**Background**

Our brand sells toys and gadgets online. We need a foldable camera quadcopter for beginners who want to take one along in a jacket or school bag. It ships singly in a thin carton, so it must stand parcel handling. Most returns in this class come from broken blades, short flights and batteries fitted wrongly.

**Goals**

- Folds by hand to fit 125 x 125 x 75 mm, and stays open in flight.
- Flying mass 133 g.
- Hovers for 0.115 h (6.9 minutes) on one charge, at 3.7 V and about 18 W.
- At full throttle and 3.7 V, lifts at least 1.2 times its weight.
- Holds its height unaided and sends a live picture to a phone.
- Lands on carpet or short grass: only the landing gear may come within 30 mm of the ground.
- The owner changes the battery without tools and can't connect it the wrong way round.
- The owner replaces a broken blade with a small screwdriver.

**Constraints**

- Withstands a 15 N push from a hand: down on the body, down on a front arm's end, and up on a rear arm's end.
- A blocked rotor must not burn out its motor.
- Used indoors and outdoors in calm, dry weather.
- 100,000 a year.
- Factory cost at most 12 US dollars with battery, without handset and packing.
- The maker is a toy and small-appliance firm with its own toolroom, moulding, stamping, printing and hand assembly. Its suppliers cover turned, headed and die-cast parts, springs, sheet metal, rubber, textiles, circuit boards, motors, batteries and cartons.

---

**Seven minutes from one small cell**

Flight time and folded size pull against each other, so I start there. A rigid frame would be the cheapest. Inside 125 mm, though, it leaves room for four rotors of about 62 mm. For the same lift and blade quality, power rises as the diameter falls. If 121 mm rotors hover on 18 W, 62 mm ones need 18 x 121 / 62 = 35 W. A 650 mAh cell holds 0.65 x 3.7 = 2.4 Wh, which is 4 minutes to empty at 35 W and 8 minutes at 18 W. The rotors therefore have to be large, and the arms have to fold.

The mass worries me early. Adding up the groups, I get 49 g for the body, 26 g for the battery, 4 x 14.5 g for the arms, 4 x 3.5 g for the rotors and 4 g for the legs: about 150 g, not 133. I size the drive for 150 g, so each rotor must lift 0.15 x 9.81 / 4 = 0.37 N. I estimate 3.3 mN m at 6,200 rpm for that, to be confirmed on a thrust stand.

Brushless motors would last longer, but each needs a three-phase controller, and the cost limit rules them out. I take coreless brushed motors, 8.5 x 20 mm, with 0.5 ohm and 0.76 mN m per ampere. Driving the rotor directly, one would draw 3.3 / 0.76 = 4.3 A and turn 4.3² x 0.5 = 9 W into heat. Through 11 and 40 teeth, at 90 % efficiency, it needs 3.3 / (3.64 x 0.9 x 0.76) = 1.3 A and loses under 1 W in its winding. The gear is worth its price.

**Arms that pass each other**

The front rotors stand 200 mm apart and the front and rear pairs 165 mm. The front arm is 73.5 mm from pivot to rotor. A blade tip sweeps a radius of 60.8 mm and the body's ear that bears the arm has one of 9.5 mm, so about 3 mm remains between them. A front arm 4 mm shorter would let the blades strike the ear.

If all four arms folded at one level, the two on each side would have to lie side by side. The outer pod would then lie at least 10.5 + 7.5 = 18 mm outside the inner arm's axis. Arms that pass over each other need only 6 mm there, so one level would take the folded width from 113 to about 137 mm. Instead I put them in two storeys. The body has four ears at one level; the front arms hang under theirs and swing back 110 degrees, while the rear arms stand on theirs and swing forward 123 degrees. The rear pods pass 0.5 mm above the front ears, and slope up under their tips so that they ride over if pressed down.

The storeys also decide how the motor lies. An upright motor with spur gears would hang about 13 mm lower under the rear pod, into the front arm's folded blades, so the rear arms would have to stand higher. I lay the motor along the arm and let its pinion drive a crown gear. A 2 mm steel shaft turns in two bronze bushes, and its head carries the lift.

**A pivot meant to withstand a hand**

The worst push is 15 N up on a rear arm, 86 mm from the pivot. The barrel tips about its inner rim, and the disc that retains it must hold 15 x (86 + 8.9) / (8.9 + 5.8) = 97 N where the flat on its rim faces the pod. Hence an acetal disc, 13 mm across, with two 1.7 x 10 screws in long bosses. The journal is 10.4 mm across and turns in an ear floor 2.8 mm thick. Two spars lead the bending from the motor's cradle into the barrel, and two keels lead it through the neck into the body.

A lug on the disc meets a rib at both ends of the travel. A sprung plunger drops into a conical seat 4 degrees past each stop and so presses the arm against it. The spring gives 8.5 N/mm x 1.4 mm = 12 N. On a 30 degree slope at 7 mm radius that makes 12 x 0.58 x 7 = 49 N mm before friction, eight times the rotor's peak torque of 5.9 mN m. A positive lock would hold harder, but needs a release, and breaks where this arm simply folds.

The motor leads run through the hollow journal, so folding only twists them. The passage, 3 x 4.6 mm, also takes their plug, so an arm goes on with its motor already inside.

**Legs, body and battery**

Fixed legs would make the packed craft 83 mm high. Mine are two loops that swing in under the belly. They are polypropylene, because each heel has to spring as its pip clicks into the body.

At 100,000 a year, moulding suits nearly everything. The shells are ABS, coloured through and unpainted, with walls of 1.1 to 1.2 mm. Left and right arms share the same shells. Only the lower body and the legs need moulds with slides, for the battery tunnel, the lens hole and the leg hinges. Crown gears, pivot discs and plungers are acetal, since they slide dry; blades are nylon. Rotor shafts and leg pins are headed from wire.

The battery slides in at the tail in its own case, with a thumb latch. Its connector sits 2 mm off centre, so in an upturned case one pin meets the wall. Four motors at their 2.5 A limit and 0.5 A for the electronics make 10.5 A, within the connector's 15 A.

One four-layer board carries the controller, inertial sensor, barometer, radio and motor switches, with a current shunt for each motor. Camera, Wi-Fi module, motors, cell, connectors and bushes are bought.

**Putting it together, and opening it again**

The arm shell with the journal lies open side up; plunger, spring and motor drop in, and four screws close it. Lamps, camera and Wi-Fi module go into the lower body, then the front arms and the board; the rear arms go into the cover. The rear motor leads have a service loop, so the cover can lie beside the body while they are plugged in. Six screws from below close the body. Legs, rotors and battery follow. A blade comes off with the two screws of its hub disc.

**Against the brief**

- Folded size: met, 111 x 113 x about 65 mm with the blades laid back along the arms. The second leg rests on the first and stays about 20 degrees short of flat.
- Stays open in flight: met by the torque above. I estimate that about 2 N on a pod folds the arm; to be tested.
- Mass: missed, about 150 g against 133 g. Before release the arm and body shells must lose about 17 of their 63 g through thinner walls and ribs, which leaves them weaker, and still withstand the 15 N pushes; how thin each wall and rib may be has to be worked out. The model still has the heavier shells, without this thinning.
- Hover time: to be tested. 18 W for 0.115 h takes 2.07 of the 2.4 Wh, so little is left for an aged cell.
- Lift: to be tested; I estimate 1.3 to 1.4 times the weight at 3.7 V.
- Height hold and live picture: hardware provided, to be tested.
- Ground clearance: met. The leg lugs are lowest, at 33 mm.
- Battery change and polarity: met.
- Blade change: met.
- 15 N pushes and parcel handling: to be tested, first on the rear arm's pivot.
- Blocked rotor: to be tested. The board can measure it. The control software, still to be written, holds each motor to 2.5 A and stops all four when one draws over 1.3 A for 0.5 s at less than half the cell's voltage, where a free rotor takes about 0.8 A. The winding has then taken at most 2.5² x 0.5 x 0.5 = 1.6 J, which warms an estimated half gram of copper by about 8 degrees.
- Calm, dry use: to be tested. The motors are vented and nothing is sealed.
- Volume: not shown yet. The processes suit 100,000 a year, but mould cavities, cycle times and the hours of hand assembly have to be worked out.
- Cost: not costed. Brushed motors, shared arm shells, unpainted ABS and simple moulds serve it, but parts, moulds and assembly must be priced against the 12 dollars before release.

design.py (build123d, millimetres) builds the pieces and their assembly, and ends with product, the parts list, where each made piece names the folder of its shop programs. Its other words: bodies: what moves as one, the first standing still; joins: how the copies of a body hold; joints: a tree, each at 0 in the pose drawn; stops: copies that meet at the end of a range; couples: gears, screws, belts and cables; followers: pushed along until they touch; springs: their two ends; cables: drawn only; order: each copy with the way it comes from, and how far; show: about six seconds of the product at work; limbs: a latch, tab or flap that bends as part of its piece; yearly: how many are made in a year; spec: the ratings, loads, sizes and flows of such a product; drives: what moves each axis; balances: it walks, flies, swims or balances. Part 1 of 2:

FILE: design.py
"""Folding Wi-Fi camera quadcopter: four swinging arms, geared brushed motors, folding blades and loop legs."""

import math
from functools import cache
from types import SimpleNamespace

from build123d import *


# ---------------------------------------------------------------- body; z = 0 on the seam, nose toward -y
SEAM_Z = 57.5  # over the floor
BODY_HALF, NOSE_Y, TAIL_Y = 22.2, -50.5, 50
SIDE_R, NOSE_R, TAIL_R, CORNER_R = 900, 36, 70, 7  # arcs of the plan
CROWN_Y, CROWN_Z, CROWN_ALONG_R, CROWN_ACROSS_R = -8, 15, 330, 80
BROW_R, COVER_DRAFT = 2, 1
BELLY_Z, BELLY_R, BELLY_DRAFT, TAIL_TUCK = -19, 3, 2.5, 3
WALL = 1.2
INSIDE_R, ROOT_R = WALL / 2, WALL / 4  # between walls, and at the roots of ribs and bosses
FLOOR_Z = BELLY_Z + WALL
PIVOT_X, PIVOT_Y = 33.5, 46
BARREL_D, EAR_H, NECK_H = 19, 5, 4.2  # ear and neck, each side of the seam
NECK_IN, NECK_OUT, NECK_FLARE = 38.8, 47.4, 30  # its two edges, and where its blend leaves the flank
DRAFT = 0.6  # ribs, bosses and bores

# tapping screws 1.4
SCREW_D, HEAD_D, HEAD_H = 1.4, 2.7, 1.16
PILOT_D, CLEAR_D, SINK_D, BOSS_D = 1.1, 1.6, 3.0, 3.2
BODY_SCREWS = [(s * 17.1, y) for s in (-1, 1) for y in (-36, 0, 36)]
BODY_SEAT_Z, POST_D, SOCKET_H = -1.2, 5.2, 0.8
BODY_CLEAR_D = 1.8  # ISO 273 coarse
SOCKET, SLOT, SLOT_L = BODY_SCREWS[3], BODY_SCREWS[5], 0.5  # one round socket and one slot along y locate the cover's bosses; the other four stand on flat posts
SEAM_PLAY = 0.2  # round the ribs that reach into the other shell

# arm pivot
EAR_FLOOR, NECK_WALL, BARREL_FLOOR = 2.8, 2.8, 2.2  # where they bear an arm
JOURNAL_D, PIVOT_PLAY = 10.4, 0.1
JOURNAL_H = EAR_FLOOR + 2 * PIVOT_PLAY
KEELS, KEEL_T, KEEL_H = (40.1, 45.1), 2, 2.8  # two ribs through each such neck; they reach past the seam into the other shell
KEEL_FULL_X, KEEL_END_X, TIE_Z, LEAD_WAY_Z = 18, 13.5, 2, 1.5  # they slope away inside the body; the leads pass between them
TIE_BLEND_R, TIE_BLEND_X = 10, 8  # in the cover they run out on this radius into the ties, and end here
NIB_X, NIB_D, LEAD_D = 19, 1.6, 0.8  # two nibs between the keels grip the leads
PASSAGE_W, PASSAGE_L, DOG_H = 3, 4.6, 2.5  # a motor's plug passes through journal and disc
DISC_SCREW = SimpleNamespace(d=1.7, length=10, head=3.2, high=1.41, pilot=1.25, clear=1.9, boss=3.6, x=3.4)
DISC_R, DISC_T, LUG_H = 6.5, 2, 3.8
DISC_FLAT = 5.8  # a flat on the rim keeps the gate's vestige off the horseshoe rib
STOP_R, TIP_R, LUG_HALF = 6.7, 8.1, 18  # the disc's lug swings between the ends of a horseshoe rib

# detent: a sprung plunger, caged in the barrel, drops into a seat of the ear
DETENT_X, DETENT_SINK, DETENT_SLOPE = 7, 0.4, 30
DETENT_PAST = 4  # degrees; the seats lie beyond the stops, so that the plunger presses the arm against them
PLUNGER_D, PLUNGER_TIP_D, COLLAR_D, PLUNGER_PLAY = 2.2, 0.8, 2.8, 0.2
LIP_T, LIP_GAP, TUBE_L, POCKET_L = 1.2, 0.3, 6.6, 8.5  # from the barrel's face inward
POCKET_D, PIP_D, PIP_H = COLLAR_D + PLUNGER_PLAY, 1.6, 1.2
COIL = SimpleNamespace(wire=0.5, outer=2.8, turns=6, free=7.1, fitted=5.7)  # 12 N on the seated plunger: the arm lets go at 0.13 N m

# battery bay and case
BAY_Y, BAY_Z, BAY_W, BAY_H, BULKHEAD = -22.5, -11.5, 27.9, 11.6, 2
ROOF_Z, TUNNEL_W, TUNNEL_R, BAY_DRAFT = -4, 31.2, 1, 0.55
ROOF_WINDOWS, ROOF_WINDOW, ROOF_PITCH, ROOF_WINDOW_Y = 3, 15, 18, 11.5
CASE_PLAY, CASE_END_Y, CASE_WALL = 0.15, 53, 1
CASE_CORNER_R, CASE_EDGE_R = 2, 1.5  # outside; one wall less inside
GRIP_Y, GRIP_T, GRIP_H = (50.2, 52.6), 1.2, 0.8  # ribs round the end that stands out of the tail
CELL_T, CELL_W, CELL_L, CELL_Y, GUARD_L = 8.5, 25, 40, -12.5, 3.5  # 852540 pouch, with its protection board ahead and 0.9 above it to swell
LATCH_Y, LATCH_END_Y, LATCH_W, LATCH_T, LATCH_GAP, LATCH_ROOM = 29.5, 49.5, 15, 1.2, 1, 2.2  # 4.5 N on the pad frees it
BARB_Y, BARB_L, BARB_H, BARB_W, NOTCH_Y, NOTCH_W, PAD_H = 42, 3.2, 1.1, 5, 44.2, 11, 2
LINK_W, LINK_H, LINK_PITCH, LINK_PIN, LINK_RIM = 8, 4, 3.6, 1.5, 0.8  # two-pole battery connector
LINK_X = 2  # off centre, so that a case put in upside down can't mate

# flight board and what stands on it
BOARD_W, BOARD_Y0, BOARD_Y1, BOARD_Z, BOARD_T, BOARD_R = 27, -32, 27.5, -1, 1, 2
BOARD_TOP = BOARD_Z + BOARD_T
BOARD_SCREWS = [(s * 10.5, y) for s in (-1, 1) for y in (-18, 24.3)]
BOARD_HOLE_D = 1.7
MOTOR_SOCKETS = [(s * 10, y) for y in (-11.3, 17.9) for s in (-1, 1)]  # their leads leave toward the board's ends
LAMP_SOCKETS = [(-9.5, -28), (9.5, -28)]
WIFI_SOCKET = (0, -22.5)
SUPPLY_Y, SUPPLY_HOLE_D = -26.4, 1.8
SUPPLY_PADS = [(LINK_X + s * LINK_PITCH / 2, SUPPLY_Y) for s in (-1, 1)]
AERIAL_PAD, AERIAL_HOLE_D = (0, -17), 0.6
BAROMETER, BAROMETER_SIZE, FOAM_W, FOAM_T, FOAM_R = (9.8, 3.3), (2.5, 2, 0.95), 5, 3, 0.8
EZ = SimpleNamespace(pitch=1.2, wide=4.2, front=-2.5, back=2, high=1.5, wall=0.5, floor=0.3)  # Molex Pico-EZmate
PICO = SimpleNamespace(pitch=1.25, off=0.45, ends=3, deep=3.2, high=4.2, wall=0.4, floor=1.2, plug=5.5, pin=0.3, drill=0.5, tail=2.2)  # Molex PicoBlade
SWITCH_Y, SWITCH_W, SWITCH_H, SWITCH_BODY_H, SWITCH_KNOB, SWITCH_TRAVEL = 18, 6, 7, 3.5, 3.5, 0.25
BUTTON_D, BUTTON_TOP, BUTTON_STOP_Z, BUTTON_FLANGE_D, BUTTON_PLAY = 6, 14, 10.5, 8, 0.4  # its free play keeps the shut cover off the switch
BUTTON_CUP, BUTTON_GRIP = 2.2, 0.04  # it is pressed this far on to the switch's plunger, and this tight

# camera, Wi-Fi module and lamps
LENS_Z, LENS_D, BEZEL_D = -7.6, 6.6, 8.6
CAMERA_W, CAMERA_Y, CAMERA_L, BARREL_L = 8.5, -45.9, 3.5, 3.6
HOLDER_Z, HOLDER_T, HOLDER_SCREWS = -3.2, 1.1, [(-8.6, -43), (8.6, -43)]
WIFI_W, WIFI_Y, WIFI_T = 21, -36.2, 0.8
LAMPS, CUP_D, CUP_H = [(-10, -29.2), (10, -29.2)], 5, 6.6
BELLY_VENTS, BELLY_VENT_PITCH, BELLY_VENT_Y, BELLY_VENT = 4, 2.6, -29.5, (1.3, 8)

# legs
LEG_X, LEG_Z, LEG_SPLAY = 24.5, -21.9, 26
LEG_BAND, LEG_T, LEG_TOP, LEG_FOOT, LEG_BEND_R, LEG_EDGE_R = 5.6, 2.8, 33.1, 27.9, 6, 0.9
LUG_R, LUG_T = 2.5, 5.8
HINGE = SimpleNamespace(d=2.5, head=4, high=0.8, play=0.1, deep=4.8, knurl=2.2, knurl_l=2.8, tight=0.06)  # headed pin, tight in the leg's eye
CLICK_X, CLICK_D, CLICK_H, CLICK_PAST = 5, 1.6, 0.25, 2  # a pip on each heel clicks into its lug, in a seat 2 degrees past the open leg's stop
LEG_HEEL, HEEL_PLAY, LEG_FOLD = 9, 0.05, 116
LUG_Y = LEG_TOP - LEG_T

# ---------------------------------------------------------------- arms; origin on the pivot, level with the motor
ARM_WALL, ARM_DRAFT = 1.1, 3
ARM_TOP, ARM_CROWN, ARM_EDGE_R = 5.45, 0.7, 3
ROOT_HALF, WAIST_HALF, POD_HALF = 8.1, 7.5, 9.9
FRONT = SimpleNamespace(length=73.5, angle=25, fold=110, z=-13.6, side=1, root_low=-1.6, root_high=8.5, low=1.45, mid_low=2.4, high=4.8, joint=0.5, spar=0.15, taper=6, ramp=0,
                        screw=13, back=-5.8, back_joint=0.7, tie=1)
REAR = SimpleNamespace(length=77.5, angle=33, fold=123, z=9.7, side=-1, root_low=-4.6, root_high=5.2, low=4.1, mid_low=3.7, high=4.2, joint=-1.2, spar=2, taper=5, ramp=0.5,
                       screw=16, back=-7, back_joint=0, tie=BOSS_D)
# the detent spring stands between two screws of the shells, one in the beam (screw, joint) and one in the barrel's back (back, back_joint, tie)
POD_SCREW_X, POD_SCREW_Y, ARM_SEAT, BACK_PAD_D = 10.3, 6.3, 1.1, 4.8
SPAR_Y, SPAR_T, SPAR_FULL_X = 5, 2, 18  # two ribs in the shell with the journal; they pass the parting by spar and run out at taper degrees
POD_D, POD_LOW, POD_HIGH, POD_BORE = 21, -4.2, 5.55, 19
RAMP_BACK, RAMP_R = 3, 10.6  # a rear pod slopes up under its tip, and so rides over the front ear when it is folded
RIM_D, RIM_TOP, SPOKE_Z, SPOKES = 20.2, 6.4, 5, 5
HUMP_R, HUMP_FROM = 5.45, 36  # under the motor; from the rotor
VENT_D, VENT_PITCH, VENT_ROW, VENT_COLUMNS, VENT_FROM, VENT_Z = 1.4, 3.2, 3.3, 7, 13.2, 2
OUTLETS, OUTLET_W, OUTLET_ROW = ((13.8, 26.2), (28.5, 30.3)), 2, 4.1  # the downwash leaves under the motor; from the rotor

# drive
MOTOR_D, MOTOR_L, MOTOR_SHAFT_D, MOTOR_SHAFT_L = 8.5, 20, 1, 5
MOTOR_FACE, CRADLE_X, CRADLE_D, GATE_D = 10.5, 27.6, 8.42, 5.8  # from the rotor; the shells' screws clamp the can in its cradles
MODULE, PINION_TEETH, PINION_SHIFT, CROWN_TEETH = 0.4, 11, 0.1, 40
RATIO = CROWN_TEETH / PINION_TEETH
PINION_L, PINION_AT = 4, MOTOR_FACE - MOTOR_SHAFT_L  # flush with the shaft's end
TOOTH_TIP_Z, TOOTH_ROOT_Z = 1.95, 2.9
TOOTH_INNER, TOOTH_OUTER = (7.8, 0.32, 0.85), (8.6, 0.2, 1.24)  # radius, thickness at tip and at root
CROWN_R, CROWN_T = 9, 0.95
BUSH_D, BUSH_L, BUSH_LOW, BUSH_HIGH, BUSH_TIGHT = 4, 2, -3.35, 1.25, 0.02
TOWER_D, TOWER_TOP, RECESS_D, RECESS_Z = 6.8, 3.2, 4.8, -3.3
FLOAT_UP, FLOAT_DOWN = 0.03, 0.1  # the rotor's end float; backlash is 0.13 in flight and 0.03 at rest
GEAR_Z, SHAFT_LOW = BUSH_HIGH + BUSH_L + FLOAT_DOWN, BUSH_LOW - FLOAT_UP
SHAFT_D, SHAFT_HIGH, SHAFT_HEAD_D, SHAFT_HEAD_H = 2, 6.7, 3.6, 0.7  # its head carries the lift
KNURL_D, KNURL_TIGHT, POINT = 1.7, 0.06, 0.25
POST_OD, SPIGOT_D, SPIGOT_FLAT, SPIGOT_H = 4, 3.6, 1.45, 2.2

# ---------------------------------------------------------------- rotors
PLATE_Z, PLATE_T, PLATE_L, PLATE_W, HUB_BOSS_D, HUB_BOSS_TOP = 8.9, 1.6, 17.6, 8.4, 4.9, 12.2
PIN_X, PIN_D, PIN_TOP = 5.6, 3.1, 13.8
HUB_D, HUB_Z, HUB_EDGE, HUB_TOP, HUB_SEAT_Z = 19.6, 13.5, 15, 15.8, 14.7  # the points of the blade screws stand out under the plate
BLADE_Z, EYE_D, EYE_H, BLADE_L = 12, 5.8, 2.8, 55
BLADE_LEAD, BLADE_LAG = 107, 98  # swing from straight, until the shank meets the hub plate
# from the pin; leading edge across and up; trailing edge across and up; camber; thickness in the middle and at the edges
BLADE_ROWS = [(0.8, 2.2, 0, -2.2, -0.2, 0.3, 1.8, 1.6), (4.8, 3.6, 0.4, -4.2, -0.9, 0.5, 1.5, 1.1), (8, 4.6, 0.6, -11.5, -4.7, 1.1, 1.2, 0.65), (BLADE_L, 3.6, 0.7, -4.8, -1.2, 0.5, 0.75, 0.62)]

# corner: arm, side of the body, hand (1 turns anticlockwise from above), bearing of the hub's pins, swing of each blade
CORNERS = {
    "front left": (FRONT, -1, 1, -5, (-43, -39)),
    "front right": (FRONT, 1, -1, 60, (-38, -16)),
    "rear left": (REAR, -1, -1, 15, (41, 39)),
    "rear right": (REAR, 1, 1, -25, (-37, -12)),
}


def tan(degrees):
    return math.tan(math.radians(degrees))


def polar(r, degrees):
    return r * math.cos(math.radians(degrees)), r * math.sin(math.radians(degrees))


def heading(arm, sx):
    """Where an open arm points, in degrees from +x."""
    return -arm.side * arm.angle if sx > 0 else 180 + arm.side * arm.angle


def folding(arm, sx):
    """The turn about +z that folds it."""
    return arm.side * sx * arm.fold


# ---------------------------------------------------------------- features
def peg(d, tip, root, places=((0, 0),), mode=Mode.ADD, draft=DRAFT):
    """Round bosses or cored holes, d across at the level tip and growing with their draft toward the level root."""
    wide = d / 2 + abs(tip - root) * tan(draft)
    with Locations(*[(x, y, (tip + root) / 2) for x, y in places]):
        if draft:
            Cone(*((wide, d / 2) if tip > root else (d / 2, wide)), abs(tip - root), mode=mode)
        else:
            Cylinder(d / 2, abs(tip - root), mode=mode)


def hole(d, z0, z1, places=((0, 0),)):
    peg(d, z0, z1, places, Mode.SUBTRACT, 0)


def drafted(outline, root, tip, draft=DRAFT):
    """The outline at the level root, narrowing toward the level tip."""
    prisms = [Solid.extrude_taper(face if face.normal_at().Z > 0 else -face, (0, 0, abs(tip - root)), draft) for face in outline.faces()]
    return Part([(p if (p.center().Z > 0) == (tip > root) else p.mirror(Plane.XY)).translate((0, 0, root)) for p in prisms])


def rib(x0, x1, y0, y1, root, tip, mode=Mode.ADD, draft=DRAFT):
    with BuildSketch(mode=Mode.PRIVATE) as plan:
        with Locations(((x0 + x1) / 2, (y0 + y1) / 2)):
            Rectangle(abs(x1 - x0), abs(y1 - y0))
    add(drafted(plan.sketch, root, tip, draft), mode=mode)


def web(half, y, thick, root, tip):
    """A rib across the middle, with round ends."""
    with BuildSketch(mode=Mode.PRIVATE) as plan:
        with Locations((0, y)):
            SlotOverall(2 * half, thick)
    add(drafted(plan.sketch, root, tip))


def block(x0, x1, y0, y1, z0, z1, mode=Mode.ADD):
    with Locations(((x0 + x1) / 2, (y0 + y1) / 2, (z0 + z1) / 2)):
        Box(abs(x1 - x0), abs(y1 - y0), abs(z1 - z0), mode=mode)


def turned(points, axis=Axis.Z):
    """A solid of revolution from its half section, (r, z) about z or (x, r) about x."""
    with BuildPart() as solid:
        with BuildSketch(Plane.XZ):
            with BuildLine():
                Polyline(*points, close=True)
            make_face()
        revolve(axis=axis)
    return solid.part


def along_y(points, way):
    """A solid of revolution about y from its half section (r, distance along way)."""
    return turned(points).rotate(Axis.X, -90 * way)


def pin_profile(head_d, head_h, d, knurl_d, knurl_l, length):
    """Half section of a headed pin with a stepped, pointed end; z runs from under the head to the point."""
    r, knurl, step = d / 2, knurl_d / 2, length - knurl_l
    return [(0, -head_h), (head_d / 2 - 0.2, -head_h), (head_d / 2, 0.2 - head_h), (head_d / 2, 0), (r, 0), (r, step - 0.3), (knurl, step), (knurl, length - POINT), (knurl - POINT, length), (0, length)]


def sector(r0, r1, a0, a1):
    a0, a1 = sorted((a0, a1))
    with BuildSketch() as piece:
        with BuildLine():
            inner, outer = (CenterArc((0, 0), r, a0, a1 - a0) for r in (r0, r1))
            Line(inner @ 0, outer @ 0)
            Line(inner @ 1, outer @ 1)
        make_face()
    return piece.sketch


# ---------------------------------------------------------------- body shells
def body_plan(inset, tuck=0):
    with BuildSketch() as plan:
        Rectangle(200, 200)
        for centre, r in (((BODY_HALF - SIDE_R, 0), SIDE_R), ((SIDE_R - BODY_HALF, 0), SIDE_R)):
            with Locations(Location(centre, 90)):
                Circle(r - inset, mode=Mode.INTERSECT)
        with BuildSketch(mode=Mode.INTERSECT):
            with BuildLine():
                ends = []
                for y, r, way in ((NOSE_Y, NOSE_R, -1), (TAIL_Y - tuck, TAIL_R, 1)):
                    half = math.degrees(math.asin((BODY_HALF + 3) / (r - inset)))
                    ends.append(CenterArc((0, y - way * r), r - inset, 90 * way - half, 2 * half))
                Line(ends[0] @ 1, ends[1] @ 0)
                Line(ends[1] @ 1, ends[0] @ 0)
            make_face()
        fillet(plan.vertices().group_by(Axis.Y)[0], CORNER_R - inset)
        fillet(plan.vertices().group_by(Axis.Y)[-1], CORNER_R + tuck - inset)
    return plan.sketch


def neck_plan(inset):
    """The neck that carries the right rear ear, flared into flank and tail."""
    with BuildSketch() as plan:
        with BuildLine():
            side, tail = (BODY_HALF - 1.6, NECK_FLARE), (10, NECK_OUT + 0.8)
            inner = ThreePointArc(side, (BODY_HALF + 2, NECK_IN - 2.6), (PIVOT_X - 3, NECK_IN + 0.6))
            outer = ThreePointArc((PIVOT_X - 2, NECK_OUT + 2.4), (BODY_HALF - 2, NECK_OUT), tail)
            Line(inner @ 1, outer @ 0)
            Polyline(tail, (10, NECK_FLARE), side)
        make_face()
        if inset:
            offset(amount=-inset, kind=Kind.INTERSECTION)
    return plan.sketch


def hull(side, inset):
    """The body above (1) or below (-1) the seam, without its ears, made smaller by inset."""
    end, draft = (CROWN_Z + 1, COVER_DRAFT) if side > 0 else (BELLY_Z + inset, BELLY_DRAFT)
    sections = [body_plan(inset), body_plan(inset + abs(end) * tan(draft), TAIL_TUCK * max(end / BELLY_Z, 0)).translate((0, 0, end))]
    with BuildPart() as half:
        loft(sections, ruled=True)
        if side > 0:
            with BuildSketch(Plane.XZ.offset(-CROWN_Y)):
                with BuildLine():
                    arc = CenterArc((0, CROWN_Z - CROWN_ACROSS_R), CROWN_ACROSS_R - inset, 70, 40)
                    Polyline(arc @ 1, ((arc @ 1).X, -20), ((arc @ 0).X, -20), arc @ 0)
                make_face()
            spine = Axis((0, CROWN_Y, CROWN_Z - CROWN_ALONG_R), (1, 0, 0))
            add(revolve(axis=spine, revolution_arc=30, mode=Mode.PRIVATE).rotate(spine, -15), mode=Mode.INTERSECT)
            fillet(half.faces().sort_by(Axis.Z)[-1].edges(), BROW_R - inset)
        else:
            fillet(half.faces().sort_by(Axis.Z)[0].edges(), BELLY_R - inset)
    return half.part


def ears(side=0):
    """Centres of the ears; side 1 the front ones, -1 the rear ones."""
    return [(sx * PIVOT_X, -s * PIVOT_Y) for s in (1, -1) if side in (0, s) for sx in (-1, 1)]


def ear_r(inset):
    return BARREL_D / 2 - inset


@cache
def shell_form(side, inset, shut=False):
    """Hull, necks and ears of one shell. shut: the ears that bear an arm stay closed toward their necks, which are thicker."""
    necks, corner = [], INSIDE_R + WALL - inset
    for end in (1, -1):
        wall = NECK_WALL if shut and end == side else inset
        neck = drafted(neck_plan(wall), 0, side * (NECK_H - wall), 2)
        if WALL <= wall < NECK_WALL:
            neck = neck.fillet(corner, neck.faces().sort_by(Axis.Z)[-(side > 0)].edges().filter_by(GeomType.CIRCLE))
        necks += [n if end > 0 else n.mirror(Plane.XZ) for n in (neck, neck.mirror(Plane.YZ))]
    with BuildPart() as form:
        add(hull(side, inset))
        add(necks)
        if shut:
            hole(BARREL_D - 0.4, -EAR_H, EAR_H, ears(-side))
        height = EAR_H - inset
        peg(2 * (ear_r(inset) - height * tan(1)), side * height, 0, ears(), draft=1)
        rims = [e for e in form.edges().filter_by(GeomType.CIRCLE) if abs(e.arc_center.Z - side * height) < 0.01 and abs(e.radius - ear_r(inset)) < 0.2]
        if not inset:
            chamfer(rims, 0.5)
        elif inset >= WALL:
            fillet(rims, corner)
    return form.part


def lug_heading(arm, sx):
    """The disc's lug points across the open arm, away from the body."""
    return heading(arm, sx) - math.copysign(90, folding(arm, sx))


def ear_bearing(arm, sx):
    """Floor and horseshoe rib inside the ear that bears this arm."""
    side, turn, lug = -arm.side, folding(arm, sx), lug_heading(arm, sx)
    way, root = math.copysign(1, turn), side * (EAR_H - WALL / 2)
    faces = lug + turn + way * LUG_HALF, lug + way * (360 - LUG_HALF)
    with BuildPart() as inside:
        peg(2 * ear_r(WALL / 2), side * (EAR_H - EAR_FLOOR), root, draft=0)
        for inner, outer, top in ((STOP_R + 0.5, ear_r(WALL / 2), 0), (STOP_R - 0.03, ear_r(WALL + SEAM_PLAY), -side * KEEL_H)):
            add(drafted(sector(inner, outer, *faces), root, top, 0.5))
    return inside.part.translate((sx * PIVOT_X, -arm.side * PIVOT_Y, 0))


def keels(side):
    """The ribs from the horseshoes into the body; side 1 in the cover's tail, -1 in the lower body's nose."""
    with BuildPart() as ribs:
        for y in KEELS:
            rib(TIE_BLEND_X if side > 0 else KEEL_END_X, PIVOT_X - 4, side * (y - KEEL_T / 2), side * (y + KEEL_T / 2), side * 20, -side * KEEL_H, draft=0.5)
        peg(NIB_D - 0.04, -side * KEEL_H, side * 20, [(NIB_X, side * (sum(KEELS) / 2 + s * (LEAD_D + NIB_D / 2))) for s in (-1, 1)], draft=0.5)
        foot, knee = (KEEL_FULL_X + 1, -KEEL_H - 1), KEEL_FULL_X - KEEL_H - TIE_Z
        with BuildSketch(Plane.XZ) as slope:
            with BuildLine():
                Polyline(*[(x, side * z) for x, z in (foot, (knee, TIE_Z), (0, TIE_Z), (0, -9))], close=True)
            make_face()
            if side > 0:
                fillet(slope.vertices().sort_by(Axis.X)[-2], TIE_BLEND_R)
        extrude(amount=60, both=True, mode=Mode.SUBTRACT)
        hole(2 * STOP_R + 0.6, -20, 20, [(PIVOT_X, side * PIVOT_Y)])
        add(shell_form(side, WALL / 2) + shell_form(-side, WALL + SEAM_PLAY), mode=Mode.INTERSECT)
    return [ribs.part, ribs.part.mirror(Plane.YZ)]


def lead_ways(side):
    """Notches in the horseshoes for the motor leads."""
    for sx in (-1, 1):
        rib(sx * (PIVOT_X - 10), sx * (PIVOT_X - 4), side * (KEELS[0] + KEEL_T / 2 + 0.5), side * (KEELS[1] - KEEL_T / 2 - 0.1), -side * (KEEL_H + 0.1), -side * LEAD_WAY_Z, Mode.SUBTRACT)


def detent_seats(arm):
    """Where the plungers of both arms drop in, open and folded."""
    seats = []
    for sx, (x, y) in zip((-1, 1), ears(arm.side)):
        past = math.copysign(DETENT_PAST, folding(arm, sx))
        seats += [(x + dx, y + dy) for dx, dy in (polar(DETENT_X, heading(arm, sx) + turn) for turn in (-past, folding(arm, sx) + past))]
    return seats


def journal_bores(arm):
    side, r = -arm.side, JOURNAL_D / 2 + PIVOT_PLAY
    with Locations(*ears(arm.side)):
        add(turned([(0, side * (EAR_H + 1)), (r + 0.3, side * (EAR_H + 1)), (r + 0.3, side * EAR_H), (r, side * (EAR_H - 0.3)), (r, 0), (0, 0)]), mode=Mode.SUBTRACT)
    # the plunger's conical seats
    mouth, deep = PLUNGER_TIP_D / 2 + DETENT_SINK / tan(DETENT_SLOPE) + 2 * DETENT_X * math.sin(math.radians(DETENT_PAST / 2)), DETENT_SINK + LIP_GAP
    seat = turned([(0, side * (EAR_H + 0.1)), *[(mouth - dz / tan(DETENT_SLOPE), side * (EAR_H - dz)) for dz in (-0.1, deep)], (0, side * (EAR_H - deep))])
    with Locations(*detent_seats(arm)):
        add(seat, mode=Mode.SUBTRACT)


def flank(y):
    """Half the body's width on the seam."""
    return BODY_HALF - y**2 / (2 * SIDE_R)


def crown(x, y):
    """Height of the cover's outside."""
    return CROWN_Z - x**2 / (2 * CROWN_ACROSS_R) - (y - CROWN_Y) ** 2 / (2 * CROWN_ALONG_R)


def make_top_cover():
    with BuildPart() as inside:
        peg(BOSS_D, 0, CROWN_Z, BODY_SCREWS)
        peg(BUTTON_D + 2.8, BUTTON_STOP_Z + BUTTON_PLAY, CROWN_Z, [(0, SWITCH_Y)])
        for y in KEELS:  # tie the keels of both sides together
            web(KEEL_END_X + 1.5, y, WALL, CROWN_Z, TIE_Z)
        add(hull(1, WALL / 2), mode=Mode.INTERSECT)
    with BuildPart() as cover:
        add(shell_form(1, 0))
        add(shell_form(1, WALL, True), mode=Mode.SUBTRACT)
        add(inside.part)
        fillet(cover.edges(Select.NEW), ROOT_R)
        add([ear_bearing(REAR, sx) for sx in (-1, 1)])
        add(keels(1))
        lead_ways(1)
        journal_bores(REAR)
        for x, y in BODY_SCREWS:
            peg(PILOT_D - 0.06, crown(x, y) - WALL - 0.3, -0.1, [(x, y)], Mode.SUBTRACT, 0.5)
        # the button's bore and its lead-in
        peg(BUTTON_D + 0.4, CROWN_Z, BUTTON_STOP_Z - 0.1, [(0, SWITCH_Y)], Mode.SUBTRACT)
        peg(BUTTON_D + 0.4, BUTTON_STOP_Z + BUTTON_PLAY + 0.9, BUTTON_STOP_Z, [(0, SWITCH_Y)], Mode.SUBTRACT, 30)
    return cover.part


def wedge(y0, y1, w, z0, z1, inset=0.0):
    """A box along y that grows toward the tail as the bay does; w, z0 and z1 hold at the bay's front."""
    grow = 2 * ((y1 - BAY_Y) * tan(BAY_DRAFT) - inset)
    with BuildPart() as box:
        with BuildSketch(Plane.XZ.offset(-y1)):
            with Locations((0, (z0 + z1) / 2)):
                Rectangle(w + grow, z1 - z0 + grow)
        extrude(amount=y1 - y0, taper=BAY_DRAFT)
    return box.part


def link_block(margin, y0, y1, mode=Mode.ADD):
    """The battery connector's section, grown by margin."""
    x, z = LINK_W / 2 + margin, LINK_H / 2 + margin
    block(LINK_X - x, LINK_X + x, y0, y1, BAY_Z - z, BAY_Z + z, mode)


def bay(end=TAIL_Y + 5):
    """The battery tunnel, as the tail slide leaves it."""
    with BuildPart() as tunnel:
        add(wedge(BAY_Y, end, BAY_W, BAY_Z - BAY_H / 2, BAY_Z + BAY_H / 2))
        fillet(tunnel.edges() - tunnel.faces().sort_by(Axis.Y)[-1].edges(), INSIDE_R)
    return tunnel.part


def lens_hole(end=NOSE_Y - 1):
    face = NOSE_Y - LENS_Z * tan(BELLY_DRAFT)
    profile = [(0, end), (BEZEL_D / 2, end), (BEZEL_D / 2, face - 0.1), (LENS_D / 2 + 0.1, face + 0.7), (LENS_D / 2 + 0.1, face + 1.8), (0, face + 1.8)]
    return turned(profile).rotate(Axis.X, -90).translate((0, 0, LENS_Z))


def hinge_hole(way, end=LUG_Y + 0.2):
    """The stepped blind hole in a lug; the pin is pressed down to its floor."""
    r, knurl, floor = HINGE.d / 2, HINGE.knurl / 2 - 0.02, LUG_Y - HINGE.deep
    step = floor + HINGE.knurl_l
    return along_y([(0, floor), (knurl, floor), (knurl, step - 0.3), (r, step), (r, LUG_Y - 0.2), (r + 0.2, LUG_Y), (r + 0.2, end), (0, end)], way)


def click_seat(way, end=LUG_Y + 0.2):
    r, floor = CLICK_D / 2 + 0.1, LUG_Y - CLICK_H - 0.1
    return along_y([(0, floor), (r - 0.6, floor), (r, LUG_Y), (r, end), (0, end)], way)


def lug_cores(end=LUG_Y + 0.2):
    """Hinge holes and click seats of the front (-1) and the rear (1) lugs."""
    dx, dz = polar(CLICK_X, 90 + LEG_SPLAY + CLICK_PAST)
    return {way: [core.translate((s * x, 0, z)) for core, x, z in ((hinge_hole(way, end), LEG_X, LEG_Z), (click_seat(way, end), LEG_X + dx, LEG_Z + dz)) for s in (-1, 1)] for way in (-1, 1)}


def leg_lug():
    """The bracket under the right flank on which one end of a leg turns."""
    with BuildPart() as lug:
        with BuildSketch(Plane.XZ.offset(-LUG_Y)):
            with Locations((LEG_X, LEG_Z)):
                Circle(LUG_R)
                Polygon((-6.5, BELLY_Z - LEG_Z + 1), polar(LUG_R - 0.1, 240), polar(LUG_R - 0.1, 30), (-4, BELLY_Z - LEG_Z + 6.5), align=None)
        extrude(amount=LUG_T)
        rib(LEG_X - 12, LEG_X + 8, LUG_Y - LUG_T, LUG_Y + 5, BELLY_Z + 7, LEG_Z - 3, Mode.INTERSECT)
    return lug.part


def boss_seats(d):
    """The socket and the slot that locate the cover, d wide."""
    with BuildSketch() as seats:
        with Locations(SOCKET):
            Circle(d / 2)
        with Locations(SLOT):
            SlotCenterToCenter(SLOT_L, d, rotation=90)
    return seats.sketch


def make_lower_body():
    wall_y = BAY_Y - BULKHEAD
    deep = BELLY_Z + WALL / 2
    post = POST_D / 2 + 0.2  # half its length
    with BuildPart() as tunnel:  # battery tunnel, tied to the flanks at the screw posts beside it
        rib(-TUNNEL_W / 2 - 0.15, TUNNEL_W / 2 + 0.15, wall_y - 0.15, TAIL_Y + 2, deep, ROOF_Z)
        for y in {y for _, y in BODY_SCREWS if y > wall_y}:
            rib(-BODY_HALF - 2, BODY_HALF + 2, y - post, y + post, deep, ROOF_Z)
        fillet(tunnel.edges().filter_by(lambda e: deep + 1 < e.center().Z < ROOF_Z - 1), TUNNEL_R)
        add(hull(-1, WALL / 2), mode=Mode.INTERSECT)
    with BuildPart() as inside:
        # posts of the body screws; the foremost join the keels
        for x, y in BODY_SCREWS:
            out = math.copysign(1, x)
            rib(x - out * POST_D / 2, out * (flank(y) - WALL / 2), y - post if y > wall_y else -KEELS[0], y + post, deep, -0.3)
        add(shell_form(-1, WALL / 2), mode=Mode.INTERSECT)
        peg(POST_D - 0.3, 0, -1, [place for place in BODY_SCREWS if place not in (SOCKET, SLOT)])
        add(drafted(boss_seats(POST_D - 0.3), -1, SOCKET_H))
        peg(BOSS_D + 0.3, BOARD_Z, ROOF_Z - 0.2, BOARD_SCREWS)
        # camera pedestal, holder posts, Wi-Fi slots and lamp sockets
        for s in (-1, 1):
            rib(s * 2, s * 3.2, CAMERA_Y, CAMERA_Y + CAMERA_L, deep, LENS_Z - CAMERA_W / 2)
            rib(s * (WIFI_W / 2 - 1.2), s * (WIFI_W / 2 + 1.3), WIFI_Y - 1.3, WIFI_Y + WIFI_T + 1.3, deep, FLOOR_Z + 4)
            block(s * (WIFI_W / 2 - 2), s * (WIFI_W / 2 + 0.1), WIFI_Y - 0.1, WIFI_Y + WIFI_T + 0.1, FLOOR_Z + 1.1, FLOOR_Z + 5, Mode.SUBTRACT)
        peg(BOSS_D, HOLDER_Z, deep, HOLDER_SCREWS)
        peg(CUP_D + 2, FLOOR_Z + 1.8, deep, LAMPS)
    lugs = [leg_lug(), leg_lug().mirror(Plane.XZ)]
    with BuildPart() as lower:
        add(shell_form(-1, 0))
        add(lugs + [lug.mirror(Plane.YZ) for lug in lugs])
        add(shell_form(-1, WALL, True), mode=Mode.SUBTRACT)
        add(tunnel.part)  # rounded where it meets floor, flanks and tail
        fillet([e for e in lower.edges(Select.NEW) if e.center().Z < ROOF_Z - 0.1 or e.center().Y > PIVOT_Y - 1], INSIDE_R)
        add(inside.part)
        add([ear_bearing(FRONT, sx) for sx in (-1, 1)])
        add(keels(-1))
        lead_ways(-1)
        journal_bores(FRONT)
        add([bay(), lens_hole(), *lug_cores()[-1], *lug_cores()[1]], mode=Mode.SUBTRACT)
        # the battery plug comes down with the board: its waist drops into the bulkhead's slot, its flange behind it
        for margin, front, back in ((0, wall_y - 1, BAY_Y), (LINK_RIM, BAY_Y - LINK_RIM - 0.2, BAY_Y + 5)):
            half = LINK_W / 2 + margin + 0.2
            rib(LINK_X - half, LINK_X + half, front, back, ROOF_Z + 0.1, BAY_Z - LINK_H / 2 - margin - 0.1, Mode.SUBTRACT)
        with BuildSketch(Plane.XY.offset(BAY_Z)):  # windows in the tunnel's roof
            with Locations((0, ROOF_WINDOW_Y)):
                with GridLocations(1, ROOF_PITCH, 1, ROOF_WINDOWS):
                    RectangleRounded(ROOF_WINDOW, ROOF_WINDOW, 2)
        extrude(amount=ROOF_Z - BAY_Z + 0.1, mode=Mode.SUBTRACT)
        peg(SINK_D, BODY_SEAT_Z, BELLY_Z - 1, BODY_SCREWS, Mode.SUBTRACT, 0.5)
        hole(BODY_CLEAR_D, BODY_SEAT_Z - 1, 1, BODY_SCREWS)
        extrude(boss_seats(BOSS_D + 0.1), amount=SOCKET_H + 1, mode=Mode.SUBTRACT)
        peg(PILOT_D, BOARD_Z - 3.6, BOARD_Z + 0.1, BOARD_SCREWS, Mode.SUBTRACT, 0.5)
        peg(PILOT_D - 0.06, HOLDER_Z - 8, HOLDER_Z + 0.1, HOLDER_SCREWS, Mode.SUBTRACT, 0.5)
        hole(CUP_D, BELLY_Z - 1, FLOOR_Z + 3, LAMPS)
        # latch window, thumb notch and cooling slots
        block(-BARB_W / 2 - 0.4, BARB_W / 2 + 0.4, BARB_Y - BARB_L - 0.4, BARB_Y + 0.3, BELLY_Z - 1, FLOOR_Z + 1, Mode.SUBTRACT)
        block(-NOTCH_W / 2, NOTCH_W / 2, NOTCH_Y, TAIL_Y + 2, BELLY_Z - 1, FLOOR_Z + 1, Mode.SUBTRACT)
        with BuildSketch(Plane.XY.offset(BELLY_Z - 1)):
            with Locations((0, BELLY_VENT_Y)):
                with GridLocations(BELLY_VENT_PITCH, 1, BELLY_VENTS, 1):
                    SlotOverall(BELLY_VENT[1], BELLY_VENT[0], rotation=90)
        extrude(amount=WALL + 1.5, mode=Mode.SUBTRACT)
    return lower.part


def make_power_button():
    r, stop, grip, seat = BUTTON_D / 2, BUTTON_STOP_Z, (SWITCH_KNOB - BUTTON_GRIP) / 2, BOARD_TOP + SWITCH_H
    mouth = seat - BUTTON_CUP
    with BuildPart() as button:
        add(turned([(0, BUTTON_TOP), (r - 0.05, BUTTON_TOP), (r, stop), (BUTTON_FLANGE_D / 2, stop), (BUTTON_FLANGE_D / 2, stop - 1), (r, stop - 1), (r - 0.05, mouth),
                    (grip + 0.3, mouth), (grip, mouth + 0.3), (grip, seat), (grip - 0.4, seat), (grip - 0.46, BUTTON_TOP - 1.3), (0, BUTTON_TOP - 1.3)]))
        fillet(button.edges().group_by(Axis.Z)[-1], 0.5)
    return button.part


def make_camera_holder():
    half, back, low = CAMERA_W / 2 + 0.05, CAMERA_Y + CAMERA_L + 0.05, LENS_Z - 1.5
    reach = HOLDER_SCREWS[1][0] + 2
    with BuildPart() as holder:
        with BuildSketch(Plane.XY.offset(HOLDER_Z)) as plan:
            with Locations((0, HOLDER_SCREWS[0][1])):
                SlotOverall(2 * reach, 4.6)
            with Locations((0, CAMERA_Y - 1.4)):
                Rectangle(2 * half + 2.8, WIFI_Y + WIFI_T + 2.9 - CAMERA_Y, align=(Align.CENTER, Align.MIN))
        extrude(amount=HOLDER_T)
        # pocket round the camera's head, open in front for its barrel
        rib(-half - 1.15, half + 1.15, CAMERA_Y - 1.2, back + 1.15, HOLDER_Z, low)
        rib(-half - 0.06, half + 0.06, CAMERA_Y - 0.11, back + 0.06, low - 0.1, HOLDER_Z - 0.1, Mode.SUBTRACT, 0.5)
        rib(-LENS_D / 2 - 0.2, LENS_D / 2 + 0.2, CAMERA_Y - 3, CAMERA_Y + 1, low - 0.1, HOLDER_Z - 0.1, Mode.SUBTRACT)
        # lips astride the Wi-Fi module's top edge
        for y in (WIFI_Y - 1.1, WIFI_Y + WIFI_T + 0.1):
            rib(-half, half, y, y + 1, HOLDER_Z, HOLDER_Z - 1.2)
        hole(CLEAR_D, HOLDER_Z - 1, HOLDER_Z + 2, HOLDER_SCREWS)
    return holder.part


def make_lamp_lens():
    r = CUP_D / 2 - 0.05
    seat = FLOOR_Z + 1.8 - BELLY_Z
    with BuildPart() as lens:
        add(turned([(0, 0), (r - 0.3, 0), (r, 0.3), (r, seat), (r + 0.9, seat), (r + 0.9, seat + 1), (r + 0.2, seat + 1), (r + 0.15, CUP_H), (1.58, CUP_H), (1.55, 2.2), (1.4, 2), (1.4, 1.2), (0, 1.2)]))
    return lens.part


# ---------------------------------------------------------------- legs
LEG_L = (SEAM_Z + LEG_Z - LEG_EDGE_R - (LEG_BAND / 2 - LEG_EDGE_R) * math.sin(math.radians(LEG_SPLAY))) / math.cos(math.radians(LEG_SPLAY)) + LEG_EDGE_R + 0.05
LEG_PLACE = Pos(LEG_X, 0, LEG_Z) * Rot(0, 90 - LEG_SPLAY, 0)


def leg_eye(s, end=LEG_TOP + 1):
    """The hole for one hinge pin."""
    r = (HINGE.d - HINGE.tight) / 2
    return along_y([(0, LUG_Y - 0.5), (r, LUG_Y - 0.5), (r, LEG_TOP - 0.3), (r + 0.2, LEG_TOP - 0.1), (r + 0.2, end), (0, end)], s)


def make_leg():
    """The loop lies in XY, hinge along y, foot toward +x."""
    with BuildPart() as leg:
        with BuildSketch(mode=Mode.PRIVATE) as plan:
            for inset, mode in ((0, Mode.ADD), (LEG_T, Mode.SUBTRACT)):
                top, foot, start = LEG_TOP - inset, LEG_FOOT - inset, -LEG_HEEL - inset
                with BuildSketch(mode=mode) as ring:
                    Polygon((start, -top), (5, -top), (LEG_L - inset, -foot), (LEG_L - inset, foot), (5, top), (start, top), align=None)
                    fillet(ring.vertices().group_by(Axis.X)[-1], LEG_BEND_R - inset)
                    fillet(ring.vertices().filter_by(lambda v: abs(v.X - 5) < 0.01), 30 - inset)
        add([drafted(plan.sketch, 0, s * LEG_BAND / 2, 1.5) for s in (1, -1)])
        fillet([e for e in leg.edges() if abs(abs(e.center().Z) - LEG_BAND / 2) < 0.01], LEG_EDGE_R)
        # the heels are bevelled to lie on the body's flank, which stops the leg
        with Locations(LEG_PLACE.inverse() * Pos(BODY_HALF + HEEL_PLAY - SIDE_R, 0, 0)):
            peg(2 * (SIDE_R + LEG_Z * tan(BELLY_DRAFT)), LEG_Z, 0, mode=Mode.SUBTRACT, draft=BELLY_DRAFT)
        add([leg_eye(s) for s in (-1, 1)], mode=Mode.SUBTRACT)
        pip = (CLICK_D**2 / 4 + CLICK_H**2) / (2 * CLICK_H)
        with Locations(*[(-CLICK_X, s * (LUG_Y - CLICK_H + pip)) for s in (-1, 1)]):
            Sphere(pip)
    return leg.part


HINGE_L = HINGE.play + LEG_T + HINGE.deep


def make_leg_pin():
    with BuildPart() as pin:
        add(turned(pin_profile(HINGE.head, HINGE.high, HINGE.d, HINGE.knurl, HINGE.knurl_l, HINGE_L)))
    return pin.part


# ---------------------------------------------------------------- battery
def case_floor(y):
    """Underside of the battery case."""
    return BAY_Z - BAY_H / 2 + CASE_PLAY - (y - BAY_Y) * tan(BAY_DRAFT)


def case_form(side, inset):
    front, grow = BAY_Y + CASE_PLAY + inset, (CASE_END_Y - BAY_Y) * tan(BAY_DRAFT)
    half = BAY_W / 2 - CASE_PLAY - inset
    with BuildSketch() as plan:
        Polygon((-half, front), (half, front), (half + grow, CASE_END_Y - inset), (-half - grow, CASE_END_Y - inset), align=None)
        fillet(plan.vertices(), CASE_CORNER_R - inset)
    with BuildPart() as form:
        add(drafted(plan.sketch, BAY_Z, BAY_Z + side * BAY_H))
        add(wedge(BAY_Y - 1, CASE_END_Y + 1, 2 * BAY_W, BAY_Z - BAY_H / 2, BAY_Z + BAY_H / 2, CASE_PLAY + inset), mode=Mode.INTERSECT)
        fillet(form.faces().sort_by(Axis.Z)[-(side > 0)].edges(), CASE_EDGE_R - inset)
    return form.part


CASE_PEGS = [(s * x, y) for s in (-1, 1) for x, y in ((9.5, -18.4), (10.6, 47))]


def case_half(side):
    deep = BAY_Z + side * BAY_H
    with BuildPart() as inside:
        peg(3.7, BAY_Z, deep, CASE_PEGS)
        web(CELL_W / 2 - 2, CELL_Y + CELL_L + 1.2, 1.2, deep, BAY_Z + side * 2)
        add(case_form(side, CASE_WALL / 2), mode=Mode.INTERSECT)
    with BuildPart() as half:
        add(case_form(side, 0))
        with BuildSketch(mode=Mode.PRIVATE) as grip:
            with Locations(*[(0, y) for y in GRIP_Y]):
                SlotOverall(BAY_W + 2 * ((CASE_END_Y - BAY_Y) * tan(BAY_DRAFT) - CASE_PLAY + GRIP_H), GRIP_T)
        add(drafted(grip.sketch, BAY_Z, BAY_Z + side * (BAY_Z - case_floor(CASE_END_Y) + (GRIP_H if side > 0 else -0.2))))
        add(case_form(side, CASE_WALL), mode=Mode.SUBTRACT)
        add(inside.part)
        fillet(half.edges(Select.NEW), CASE_WALL / 4)
        link_block(0, BAY_Y - 1, BAY_Y + 3, Mode.SUBTRACT)
    return half.part


def make_battery_tray():
    with BuildPart() as tray:
        add(case_half(-1))
        peg(1.4, BAY_Z + 1.6, BAY_Z - 0.1, CASE_PEGS)
        # the latch: a tongue cut free in the floor, with a barb and a thumb pad
        with BuildSketch(Plane.XY.offset(BELLY_Z)):
            with Locations((0, LATCH_Y)):
                Rectangle(LATCH_W + 2 * LATCH_GAP, LATCH_END_Y + LATCH_GAP - LATCH_Y - 0.1, align=(Align.CENTER, Align.MIN))
                Rectangle(LATCH_W, LATCH_END_Y - 0.1 - LATCH_Y, align=(Align.CENTER, Align.MIN), mode=Mode.SUBTRACT)
        extrude(amount=3.2, mode=Mode.SUBTRACT)
        for width, ramp in ((LATCH_W, [(LATCH_Y - 0.5, 0.3), (LATCH_Y - 0.5, LATCH_T), (LATCH_END_Y - 0.1, LATCH_T), (LATCH_END_Y - 0.1, 0.3)]),
                            (BARB_W, [(BARB_Y - BARB_L, 0.02), (BARB_Y - 0.5, -BARB_H), (BARB_Y, -BARB_H), (BARB_Y, 0.3), (BARB_Y - BARB_L, 0.3)]),
                            (NOTCH_W - 2, [(NOTCH_Y + 0.6, 0.3), (NOTCH_Y + 1, -PAD_H), (LATCH_END_Y - 0.8, -PAD_H), (LATCH_END_Y - 0.5, 0.3)])):
            with BuildSketch(Plane.YZ):
                with BuildLine():
                    Polyline(*[(y, case_floor(y) + dz) for y, dz in ramp], close=True)
                make_face()
            extrude(amount=width / 2, both=True)
    return tray.part


def make_battery_lid():
    with BuildPart() as lid:
        add(case_half(1))
        # stops the latch's tongue under a thumb
        y = (NOTCH_Y + LATCH_END_Y) / 2
        rib(-3, 3, y - 0.7, y + 0.7, BAY_Z + BAY_H / 2, case_floor(y) + LATCH_T + LATCH_ROOM)
        peg(1.5, BAY_Z + 4.2, BAY_Z - 0.1, CASE_PEGS, Mode.SUBTRACT)
    return lid.part


CELL_Z = case_floor(CELL_Y) + CASE_WALL + 0.1


def make_cell():
    with BuildPart() as cell:
        block(-CELL_W / 2, CELL_W / 2, CELL_Y, CELL_Y + CELL_L, CELL_Z, CELL_Z + CELL_T)
        fillet(cell.edges().filter_by(Axis.Y), 2.4)
        fillet(cell.faces().sort_by(Axis.Y)[-1].edges(), 1)
    return cell.part


def make_protection_board():
    with BuildPart() as guard:
        block(-CELL_W / 2 + 1.5, CELL_W / 2 - 1.5, CELL_Y - GUARD_L, CELL_Y, BAY_Z - 2.2, BAY_Z + 2.2)
        fillet(guard.faces().sort_by(Axis.Y)[0].edges(), 0.5)
    return guard.part


def link_pins(d, y0, y1, mode=Mode.ADD):
    with Locations(*[Location((LINK_X + s * LINK_PITCH / 2, (y0 + y1) / 2, BAY_Z), (90, 0, 0)) for s in (-1, 1)]):
        Cylinder(d / 2, abs(y1 - y0), mode=mode)


def make_battery_socket():
    face = BAY_Y + CASE_PLAY
    with BuildPart() as socket:
        link_block(0, face, face + 5)
        link_block(0.6, face + CASE_WALL + 0.05, face + 2.2)
        link_pins(2, face + 5, CELL_Y - GUARD_L)
        link_pins(LINK_PIN + 0.04, face - 1, face + 4.3, Mode.SUBTRACT)
    return socket.part


def make_battery_plug():
    """A right-angle plug that hangs under the board. The bulkhead stands between its body and its flange, and takes the battery's push and pull."""
    half, back = LINK_W / 2, BAY_Y - BULKHEAD - 0.2
    front = 2 * SUPPLY_Y - back
    with BuildPart() as plug:
        link_block(0, back, BAY_Y)
        link_block(LINK_RIM, BAY_Y - LINK_RIM, BAY_Y)
        link_block(LINK_RIM, front, back)
        block(LINK_X - half + 0.5, LINK_X + half - 0.5, front, back, BAY_Z, BOARD_Z)
        chamfer(plug.edges().group_by(Axis.Z)[0], 0.3)
        link_pins(LINK_PIN, BAY_Y, BAY_Y + 4)
        chamfer(plug.edges().group_by(Axis.Y)[-1], 0.3)
        peg(LINK_PIN, BOARD_TOP + 1, BOARD_Z, SUPPLY_PADS, draft=0)
    return plug.part


# ---------------------------------------------------------------- arm shells
def arm_section(x, half, height, edge_r, crowned):
    """Half a section at x, running 1 past the parting."""
    lean = tan(ARM_DRAFT)
    shoulder = (half - (height - crowned) * lean, height - crowned)
    with BuildSketch(Plane.YZ.offset(x)) as section:
        with BuildLine():
            Polyline((-shoulder[0], shoulder[1]), (-half - lean, -1), (half + lean, -1), shoulder)
            ThreePointArc(shoulder, (0, height), (-shoulder[0], shoulder[1]))
        make_face()
        fillet(section.vertices().group_by(Axis.Y)[-1], edge_r)
    return section.sketch


def arm_beam(arm, side, inset):
    """The arm between its barrel and its pod, above (1) or below (-1) the parting."""
    sections = []
    for k in range(9):
        x = 2 + (arm.length - 3) * k / 8
        run, flare = min(x / (arm.length - HUMP_FROM), 1), max(1 - (arm.length - 1 - x) / 30, 0)
        ease = run * (2 - run)
        half = ROOT_HALF + (WAIST_HALF - ROOT_HALF) * ease + (POD_HALF - WAIST_HALF) * flare**1.3
        if side > 0:
            row = arm.high + (ARM_TOP - arm.high) * ease, ARM_EDGE_R, ARM_CROWN
        else:
            row = arm.low + (arm.mid_low - arm.low) * run + (-POD_LOW - 0.15 - arm.mid_low) * flare**1.3, 1.3, 0.08
        sections.append(arm_section(x, half - inset, row[0] - inset, row[1] - inset, row[2] * (1 - inset / 8)))
    with BuildPart() as beam:
        loft(sections)
    return beam.part if side > 0 else beam.part.mirror(Plane.XY)


def pod_ramp(arm, inset):
    """What is taken off under a pod's tip."""
    foot, reach = POD_LOW + inset, POD_D / 2
    with BuildPart() as ramp:
        add(turned([(RAMP_R - 2, foot - 2 * arm.ramp), (RAMP_R + reach, foot + reach * arm.ramp), (RAMP_R + reach, foot - 2 * arm.ramp)]))
        split(bisect_by=Plane.YZ)
    return ramp.part.translate((arm.length - RAMP_BACK, 0, 0))

def arm_form(arm, side, inset):
    """Barrel, beam and pod of one shell, made smaller by inset; the room inside (inset = wall) ends at the motor's seat."""
    length, room = arm.length, inset == ARM_WALL
    end = abs(arm.root_high if side > 0 else arm.root_low) - inset
    with BuildPart() as form:
        add(arm_beam(arm, side, inset))
        if side < 0:
            r, back = HUMP_R - inset, length - MOTOR_FACE - MOTOR_L - 2.6
            add(turned([(length - HUMP_FROM + inset / 2, 0), (length - HUMP_FROM + inset / 2, r - 3.4), (back + inset / 2, r), (length - MOTOR_FACE + 0.2, r), (length - 5, r - 1.4), (length - 5, 0)], Axis.X))
        if room:
            block(length - MOTOR_FACE, length + 20, -20, 20, -20, 20, Mode.SUBTRACT)
        peg(BARREL_D - 2 * (inset + end * tan(1)), side * end, -side, draft=1)
        if not room:
            top = POD_HIGH if side > 0 else POD_LOW + inset
            peg(POD_D - 2 * (inset + abs(top) * tan(1)), top, -side, [(length, 0)], draft=1)
            if side < 0 and arm.ramp:
                add(pod_ramp(arm, inset), mode=Mode.SUBTRACT)
        if not inset:
            rims = [e for e in form.edges().filter_by(GeomType.CIRCLE) if side > 0 and abs(e.arc_center.Z - end) < 0.01 and e.arc_center.X < 1]
            if rims:
                chamfer(rims, 0.4)
        split(bisect_by=Plane.XY.offset(-0.5 * side * bool(inset)), keep=Keep.TOP if side > 0 else Keep.BOTTOM)
    return form.part


def arm_screws(arm):
    return [(arm.length - POD_SCREW_X, s * POD_SCREW_Y) for s in (-1, 1)]


def arm_joints(arm):
    """Every screw of an arm, with the level at which it draws the shells together."""
    return [(arm.screw, 0, arm.joint), *[(x, y, 0) for x, y in arm_screws(arm)], (arm.back, 0, arm.back_joint)]


def vents(arm):
    return [(arm.length - VENT_FROM - k * VENT_PITCH, row * VENT_ROW) for k in range(VENT_COLUMNS) for row in (-1, 0, 1)]


def along_x(d, x0, x1, mode=Mode.SUBTRACT):
    with Locations(Location(((x0 + x1) / 2, 0, 0), (0, 90, 0))):
        Cylinder(d / 2, abs(x1 - x0), mode=mode)


def barrel_face(arm):
    """The level at which an arm meets its ear."""
    return arm.root_high if arm.side > 0 else arm.root_low


def spars(arm):
    """They lead the arm's bending from the motor's cradle into the barrel's floor."""
    side, tip, end = arm.side, -arm.side * arm.spar, arm.length - MOTOR_FACE - MOTOR_L - 0.6
    with BuildPart() as ribs:
        for y in (-SPAR_Y, SPAR_Y):
            rib(-DISC_SCREW.x, end, y - SPAR_T / 2, y + SPAR_T / 2, side * 10, tip, draft=0.5)
        with BuildSketch(Plane.XZ):
            with BuildLine():
                Polyline(*[(x, tip + side * (x - SPAR_FULL_X) * tan(arm.taper)) for x in (0, end + 1)], (end + 1, -side * 8), close=True)
            make_face()
        extrude(amount=10, both=True, mode=Mode.SUBTRACT)
        peg(POCKET_D + 2, barrel_face(arm) - side * TUBE_L, side * 10, [(DETENT_X, 0)])  # the plunger's tube
        add(arm_form(arm, side, ARM_WALL / 2) + Box(2 * end + 2, 2 * SPAR_Y + 3, 2 * arm.spar + 1, mode=Mode.PRIVATE), mode=Mode.INTERSECT)
    return ribs.part


def passage(grow):
    with BuildSketch() as slot:
        SlotOverall(PASSAGE_L + grow, PASSAGE_W + grow, rotation=90)
    return slot.sketch


DISC_SCREWS = [(s * DISC_SCREW.x, 0) for s in (-1, 1)]
DISC_BOSS_L = DISC_SCREW.length - DISC_T - JOURNAL_H + 0.2  # under the barrel's face


def arm_shell(arm, side):
    """What the upper and lower shells share: the hollow form, the motor's cradles and either the journal or the detent spring's seat."""
    length, deep, root, detent = arm.length, side * 7, barrel_face(arm), [(DETENT_X, 0)]
    face, back = length - MOTOR_FACE, length - MOTOR_FACE - MOTOR_L
    with BuildPart() as inside:
        rib(back - 1.15, back, -12, 12, deep, 0)
        rib(length - CRADLE_X - 0.65, length - CRADLE_X + 0.65, -12, 12, deep, 0)
        rib(face - 2, face + 0.5, -12, 12, deep, 0)
        along_x(CRADLE_D, back, face + 1)
        along_x(5.4, back - 2, back + 1)
        if side > 0:
            peg(BOSS_D, max(arm.joint, 0), deep, [(arm.screw, 0)])
            peg(BOSS_D, arm.back_joint, deep, [(arm.back, 0)])
            rib(-BARREL_D / 2, arm.back, -arm.tie / 2, arm.tie / 2, deep, arm.back_joint)
        else:
            peg(POST_D + 0.1, 0, deep, [(arm.screw, 0), (arm.back, 0)])
            rib(-BARREL_D / 2, arm.back, -BACK_PAD_D / 2, BACK_PAD_D / 2, deep, 0)
        if side != arm.side:
            peg(POCKET_D + 1, root + side * POCKET_L, deep, detent)
        add(arm_form(arm, side, ARM_WALL / 2), mode=Mode.INTERSECT)
    with BuildPart() as shell:
        add(arm_form(arm, side, 0))
        add(arm_form(arm, side, ARM_WALL), mode=Mode.SUBTRACT)
        add(inside.part)
        rib(back - 0.3, face + 0.3, -MOTOR_D / 2 - 0.3, MOTOR_D / 2 + 0.3, -side * 0.1, side * 1.1, Mode.SUBTRACT, 25)  # lead-in for the can
        if side == arm.side:
            r, end, boss = JOURNAL_D / 2, root + side * JOURNAL_H, root - side * DISC_BOSS_L
            add(turned([(0, root), (r, root), (r, end - side * 0.3), (r - 0.3, end), (0, end)]))
            peg(BARREL_D - ARM_WALL, root - side * BARREL_FLOOR, root - side * ARM_WALL / 2, draft=0)
            peg(DISC_SCREW.boss, boss, root - side * ARM_WALL, DISC_SCREWS)
            add(spars(arm))
            add(drafted(passage(0.1), end, root - side * (BARREL_FLOOR + 0.1)), mode=Mode.SUBTRACT)
            rib(-PASSAGE_W / 2 - 0.1, PASSAGE_W / 2 + 0.1, -r - 1, r + 1, end + side * 0.1, end - side * (DOG_H + 0.1), Mode.SUBTRACT)
            peg(DISC_SCREW.pilot, boss - side * 0.1, end + side * 0.1, DISC_SCREWS, Mode.SUBTRACT, 0.5)
            # the plunger is loaded from inside; the lip keeps it in
            peg(POCKET_D, root - side * LIP_T, root - side * (TUBE_L + 0.1), detent, Mode.SUBTRACT, 0.5)
            peg(POCKET_D, root - side * (TUBE_L - 0.4), root - side * (TUBE_L + 0.1), detent, Mode.SUBTRACT, 35)
            hole(PLUNGER_D + PLUNGER_PLAY, root + side * 0.1, root - side * (LIP_T + 0.1), detent)
        else:  # the spring's seat, with a pip that finds it
            seat = root + side * POCKET_L
            peg(POCKET_D, seat, seat - side * 2, detent, Mode.SUBTRACT, 5)
            peg(PIP_D - 0.6, seat - side * PIP_H, seat, detent, draft=14)
        # pod, and the gate through which the pinion enters it
        with BuildPart(mode=Mode.SUBTRACT):
            with Locations((length, 0, 0)):
                add(turned([(0, -side), (POD_BORE / 2 + 0.01, -side), *[(r, POD_HIGH + 0.1 if side > 0 else POD_LOW + ARM_WALL) for r in (POD_BORE / 2 - 0.06, 0)]]))
            if side < 0 and arm.ramp:
                add(pod_ramp(arm, ARM_WALL), mode=Mode.SUBTRACT)
        along_x(GATE_D, face - 1, length - POD_BORE / 2 + 1.5)
    return shell.part


def arm_upper(arm):
    with BuildPart() as upper:
        add(arm_shell(arm, 1))
        if arm.joint < 0:
            peg(BOSS_D, arm.joint, 0.1, [(arm.screw, 0)], draft=0)
        peg(PILOT_D, 3.9, arm.joint - 0.1, [(arm.screw, 0)], Mode.SUBTRACT, 0.5)
        peg(PILOT_D - 0.04, arm.root_high - 1.6, arm.back_joint - 0.1, [(arm.back, 0)], Mode.SUBTRACT, 0.5)
        peg(PILOT_D, 3.5, -0.1, arm_screws(arm), Mode.SUBTRACT, 0.5)
        hole(VENT_D, VENT_Z, ARM_TOP + 1, vents(arm))
    return upper.part


def arm_lower(arm):
    root, rotor = [(arm.screw, 0)], [(arm.length, 0)]
    with BuildPart() as lower:
        add(arm_shell(arm, -1))
        # bearing tower over the recess for the shaft's head
        peg(TOWER_D, TOWER_TOP, POD_LOW + 0.5, rotor)
        peg(RECESS_D, RECESS_Z, POD_LOW - 2, rotor, Mode.SUBTRACT, 2)
        r = (BUSH_D - BUSH_TIGHT) / 2  # each bush is also shut in between its shoulder and the gear or the head
        with Locations(*rotor):
            add(turned([(0, RECESS_Z), (r + 0.2, RECESS_Z), (r, RECESS_Z + 0.2), (r, BUSH_LOW + BUSH_L), (r - 0.6, BUSH_LOW + BUSH_L), (r - 0.6, BUSH_HIGH), (r, BUSH_HIGH),
                        (r, TOWER_TOP - 0.2), (r + 0.2, TOWER_TOP), (0, TOWER_TOP)]), mode=Mode.SUBTRACT)
        with BuildSketch():  # air outlets
            for near, far in OUTLETS:
                with Locations((arm.length - (near + far) / 2, 0)):
                    with GridLocations(1, OUTLET_ROW, 1, 3):
                        RectangleRounded(far - near, OUTLET_W, 0.6)
        extrude(amount=-HUMP_R - 1, mode=Mode.SUBTRACT)
        # screw seats
        if arm.joint > 0:
            peg(POST_D + 0.1, arm.joint + SOCKET_H, -0.1, root, draft=0)
        if arm.back_joint > 0:
            peg(BACK_PAD_D, arm.back_joint, -0.1, [(arm.back, 0)], draft=0)
        hole(BOSS_D + 0.1, arm.joint, 3, root)
        for x, y, level in arm_joints(arm):
            peg(SINK_D, level - ARM_SEAT, -7, [(x, y)], Mode.SUBTRACT)
            hole(CLEAR_D, level - 2, level + 0.5, [(x, y)])
    return lower.part


def make_front_arm_upper():
    return arm_upper(FRONT)


def make_front_arm_lower():
    return arm_lower(FRONT)


def make_rear_arm_upper():
    return arm_upper(REAR)


def make_rear_arm_lower():
    return arm_lower(REAR)
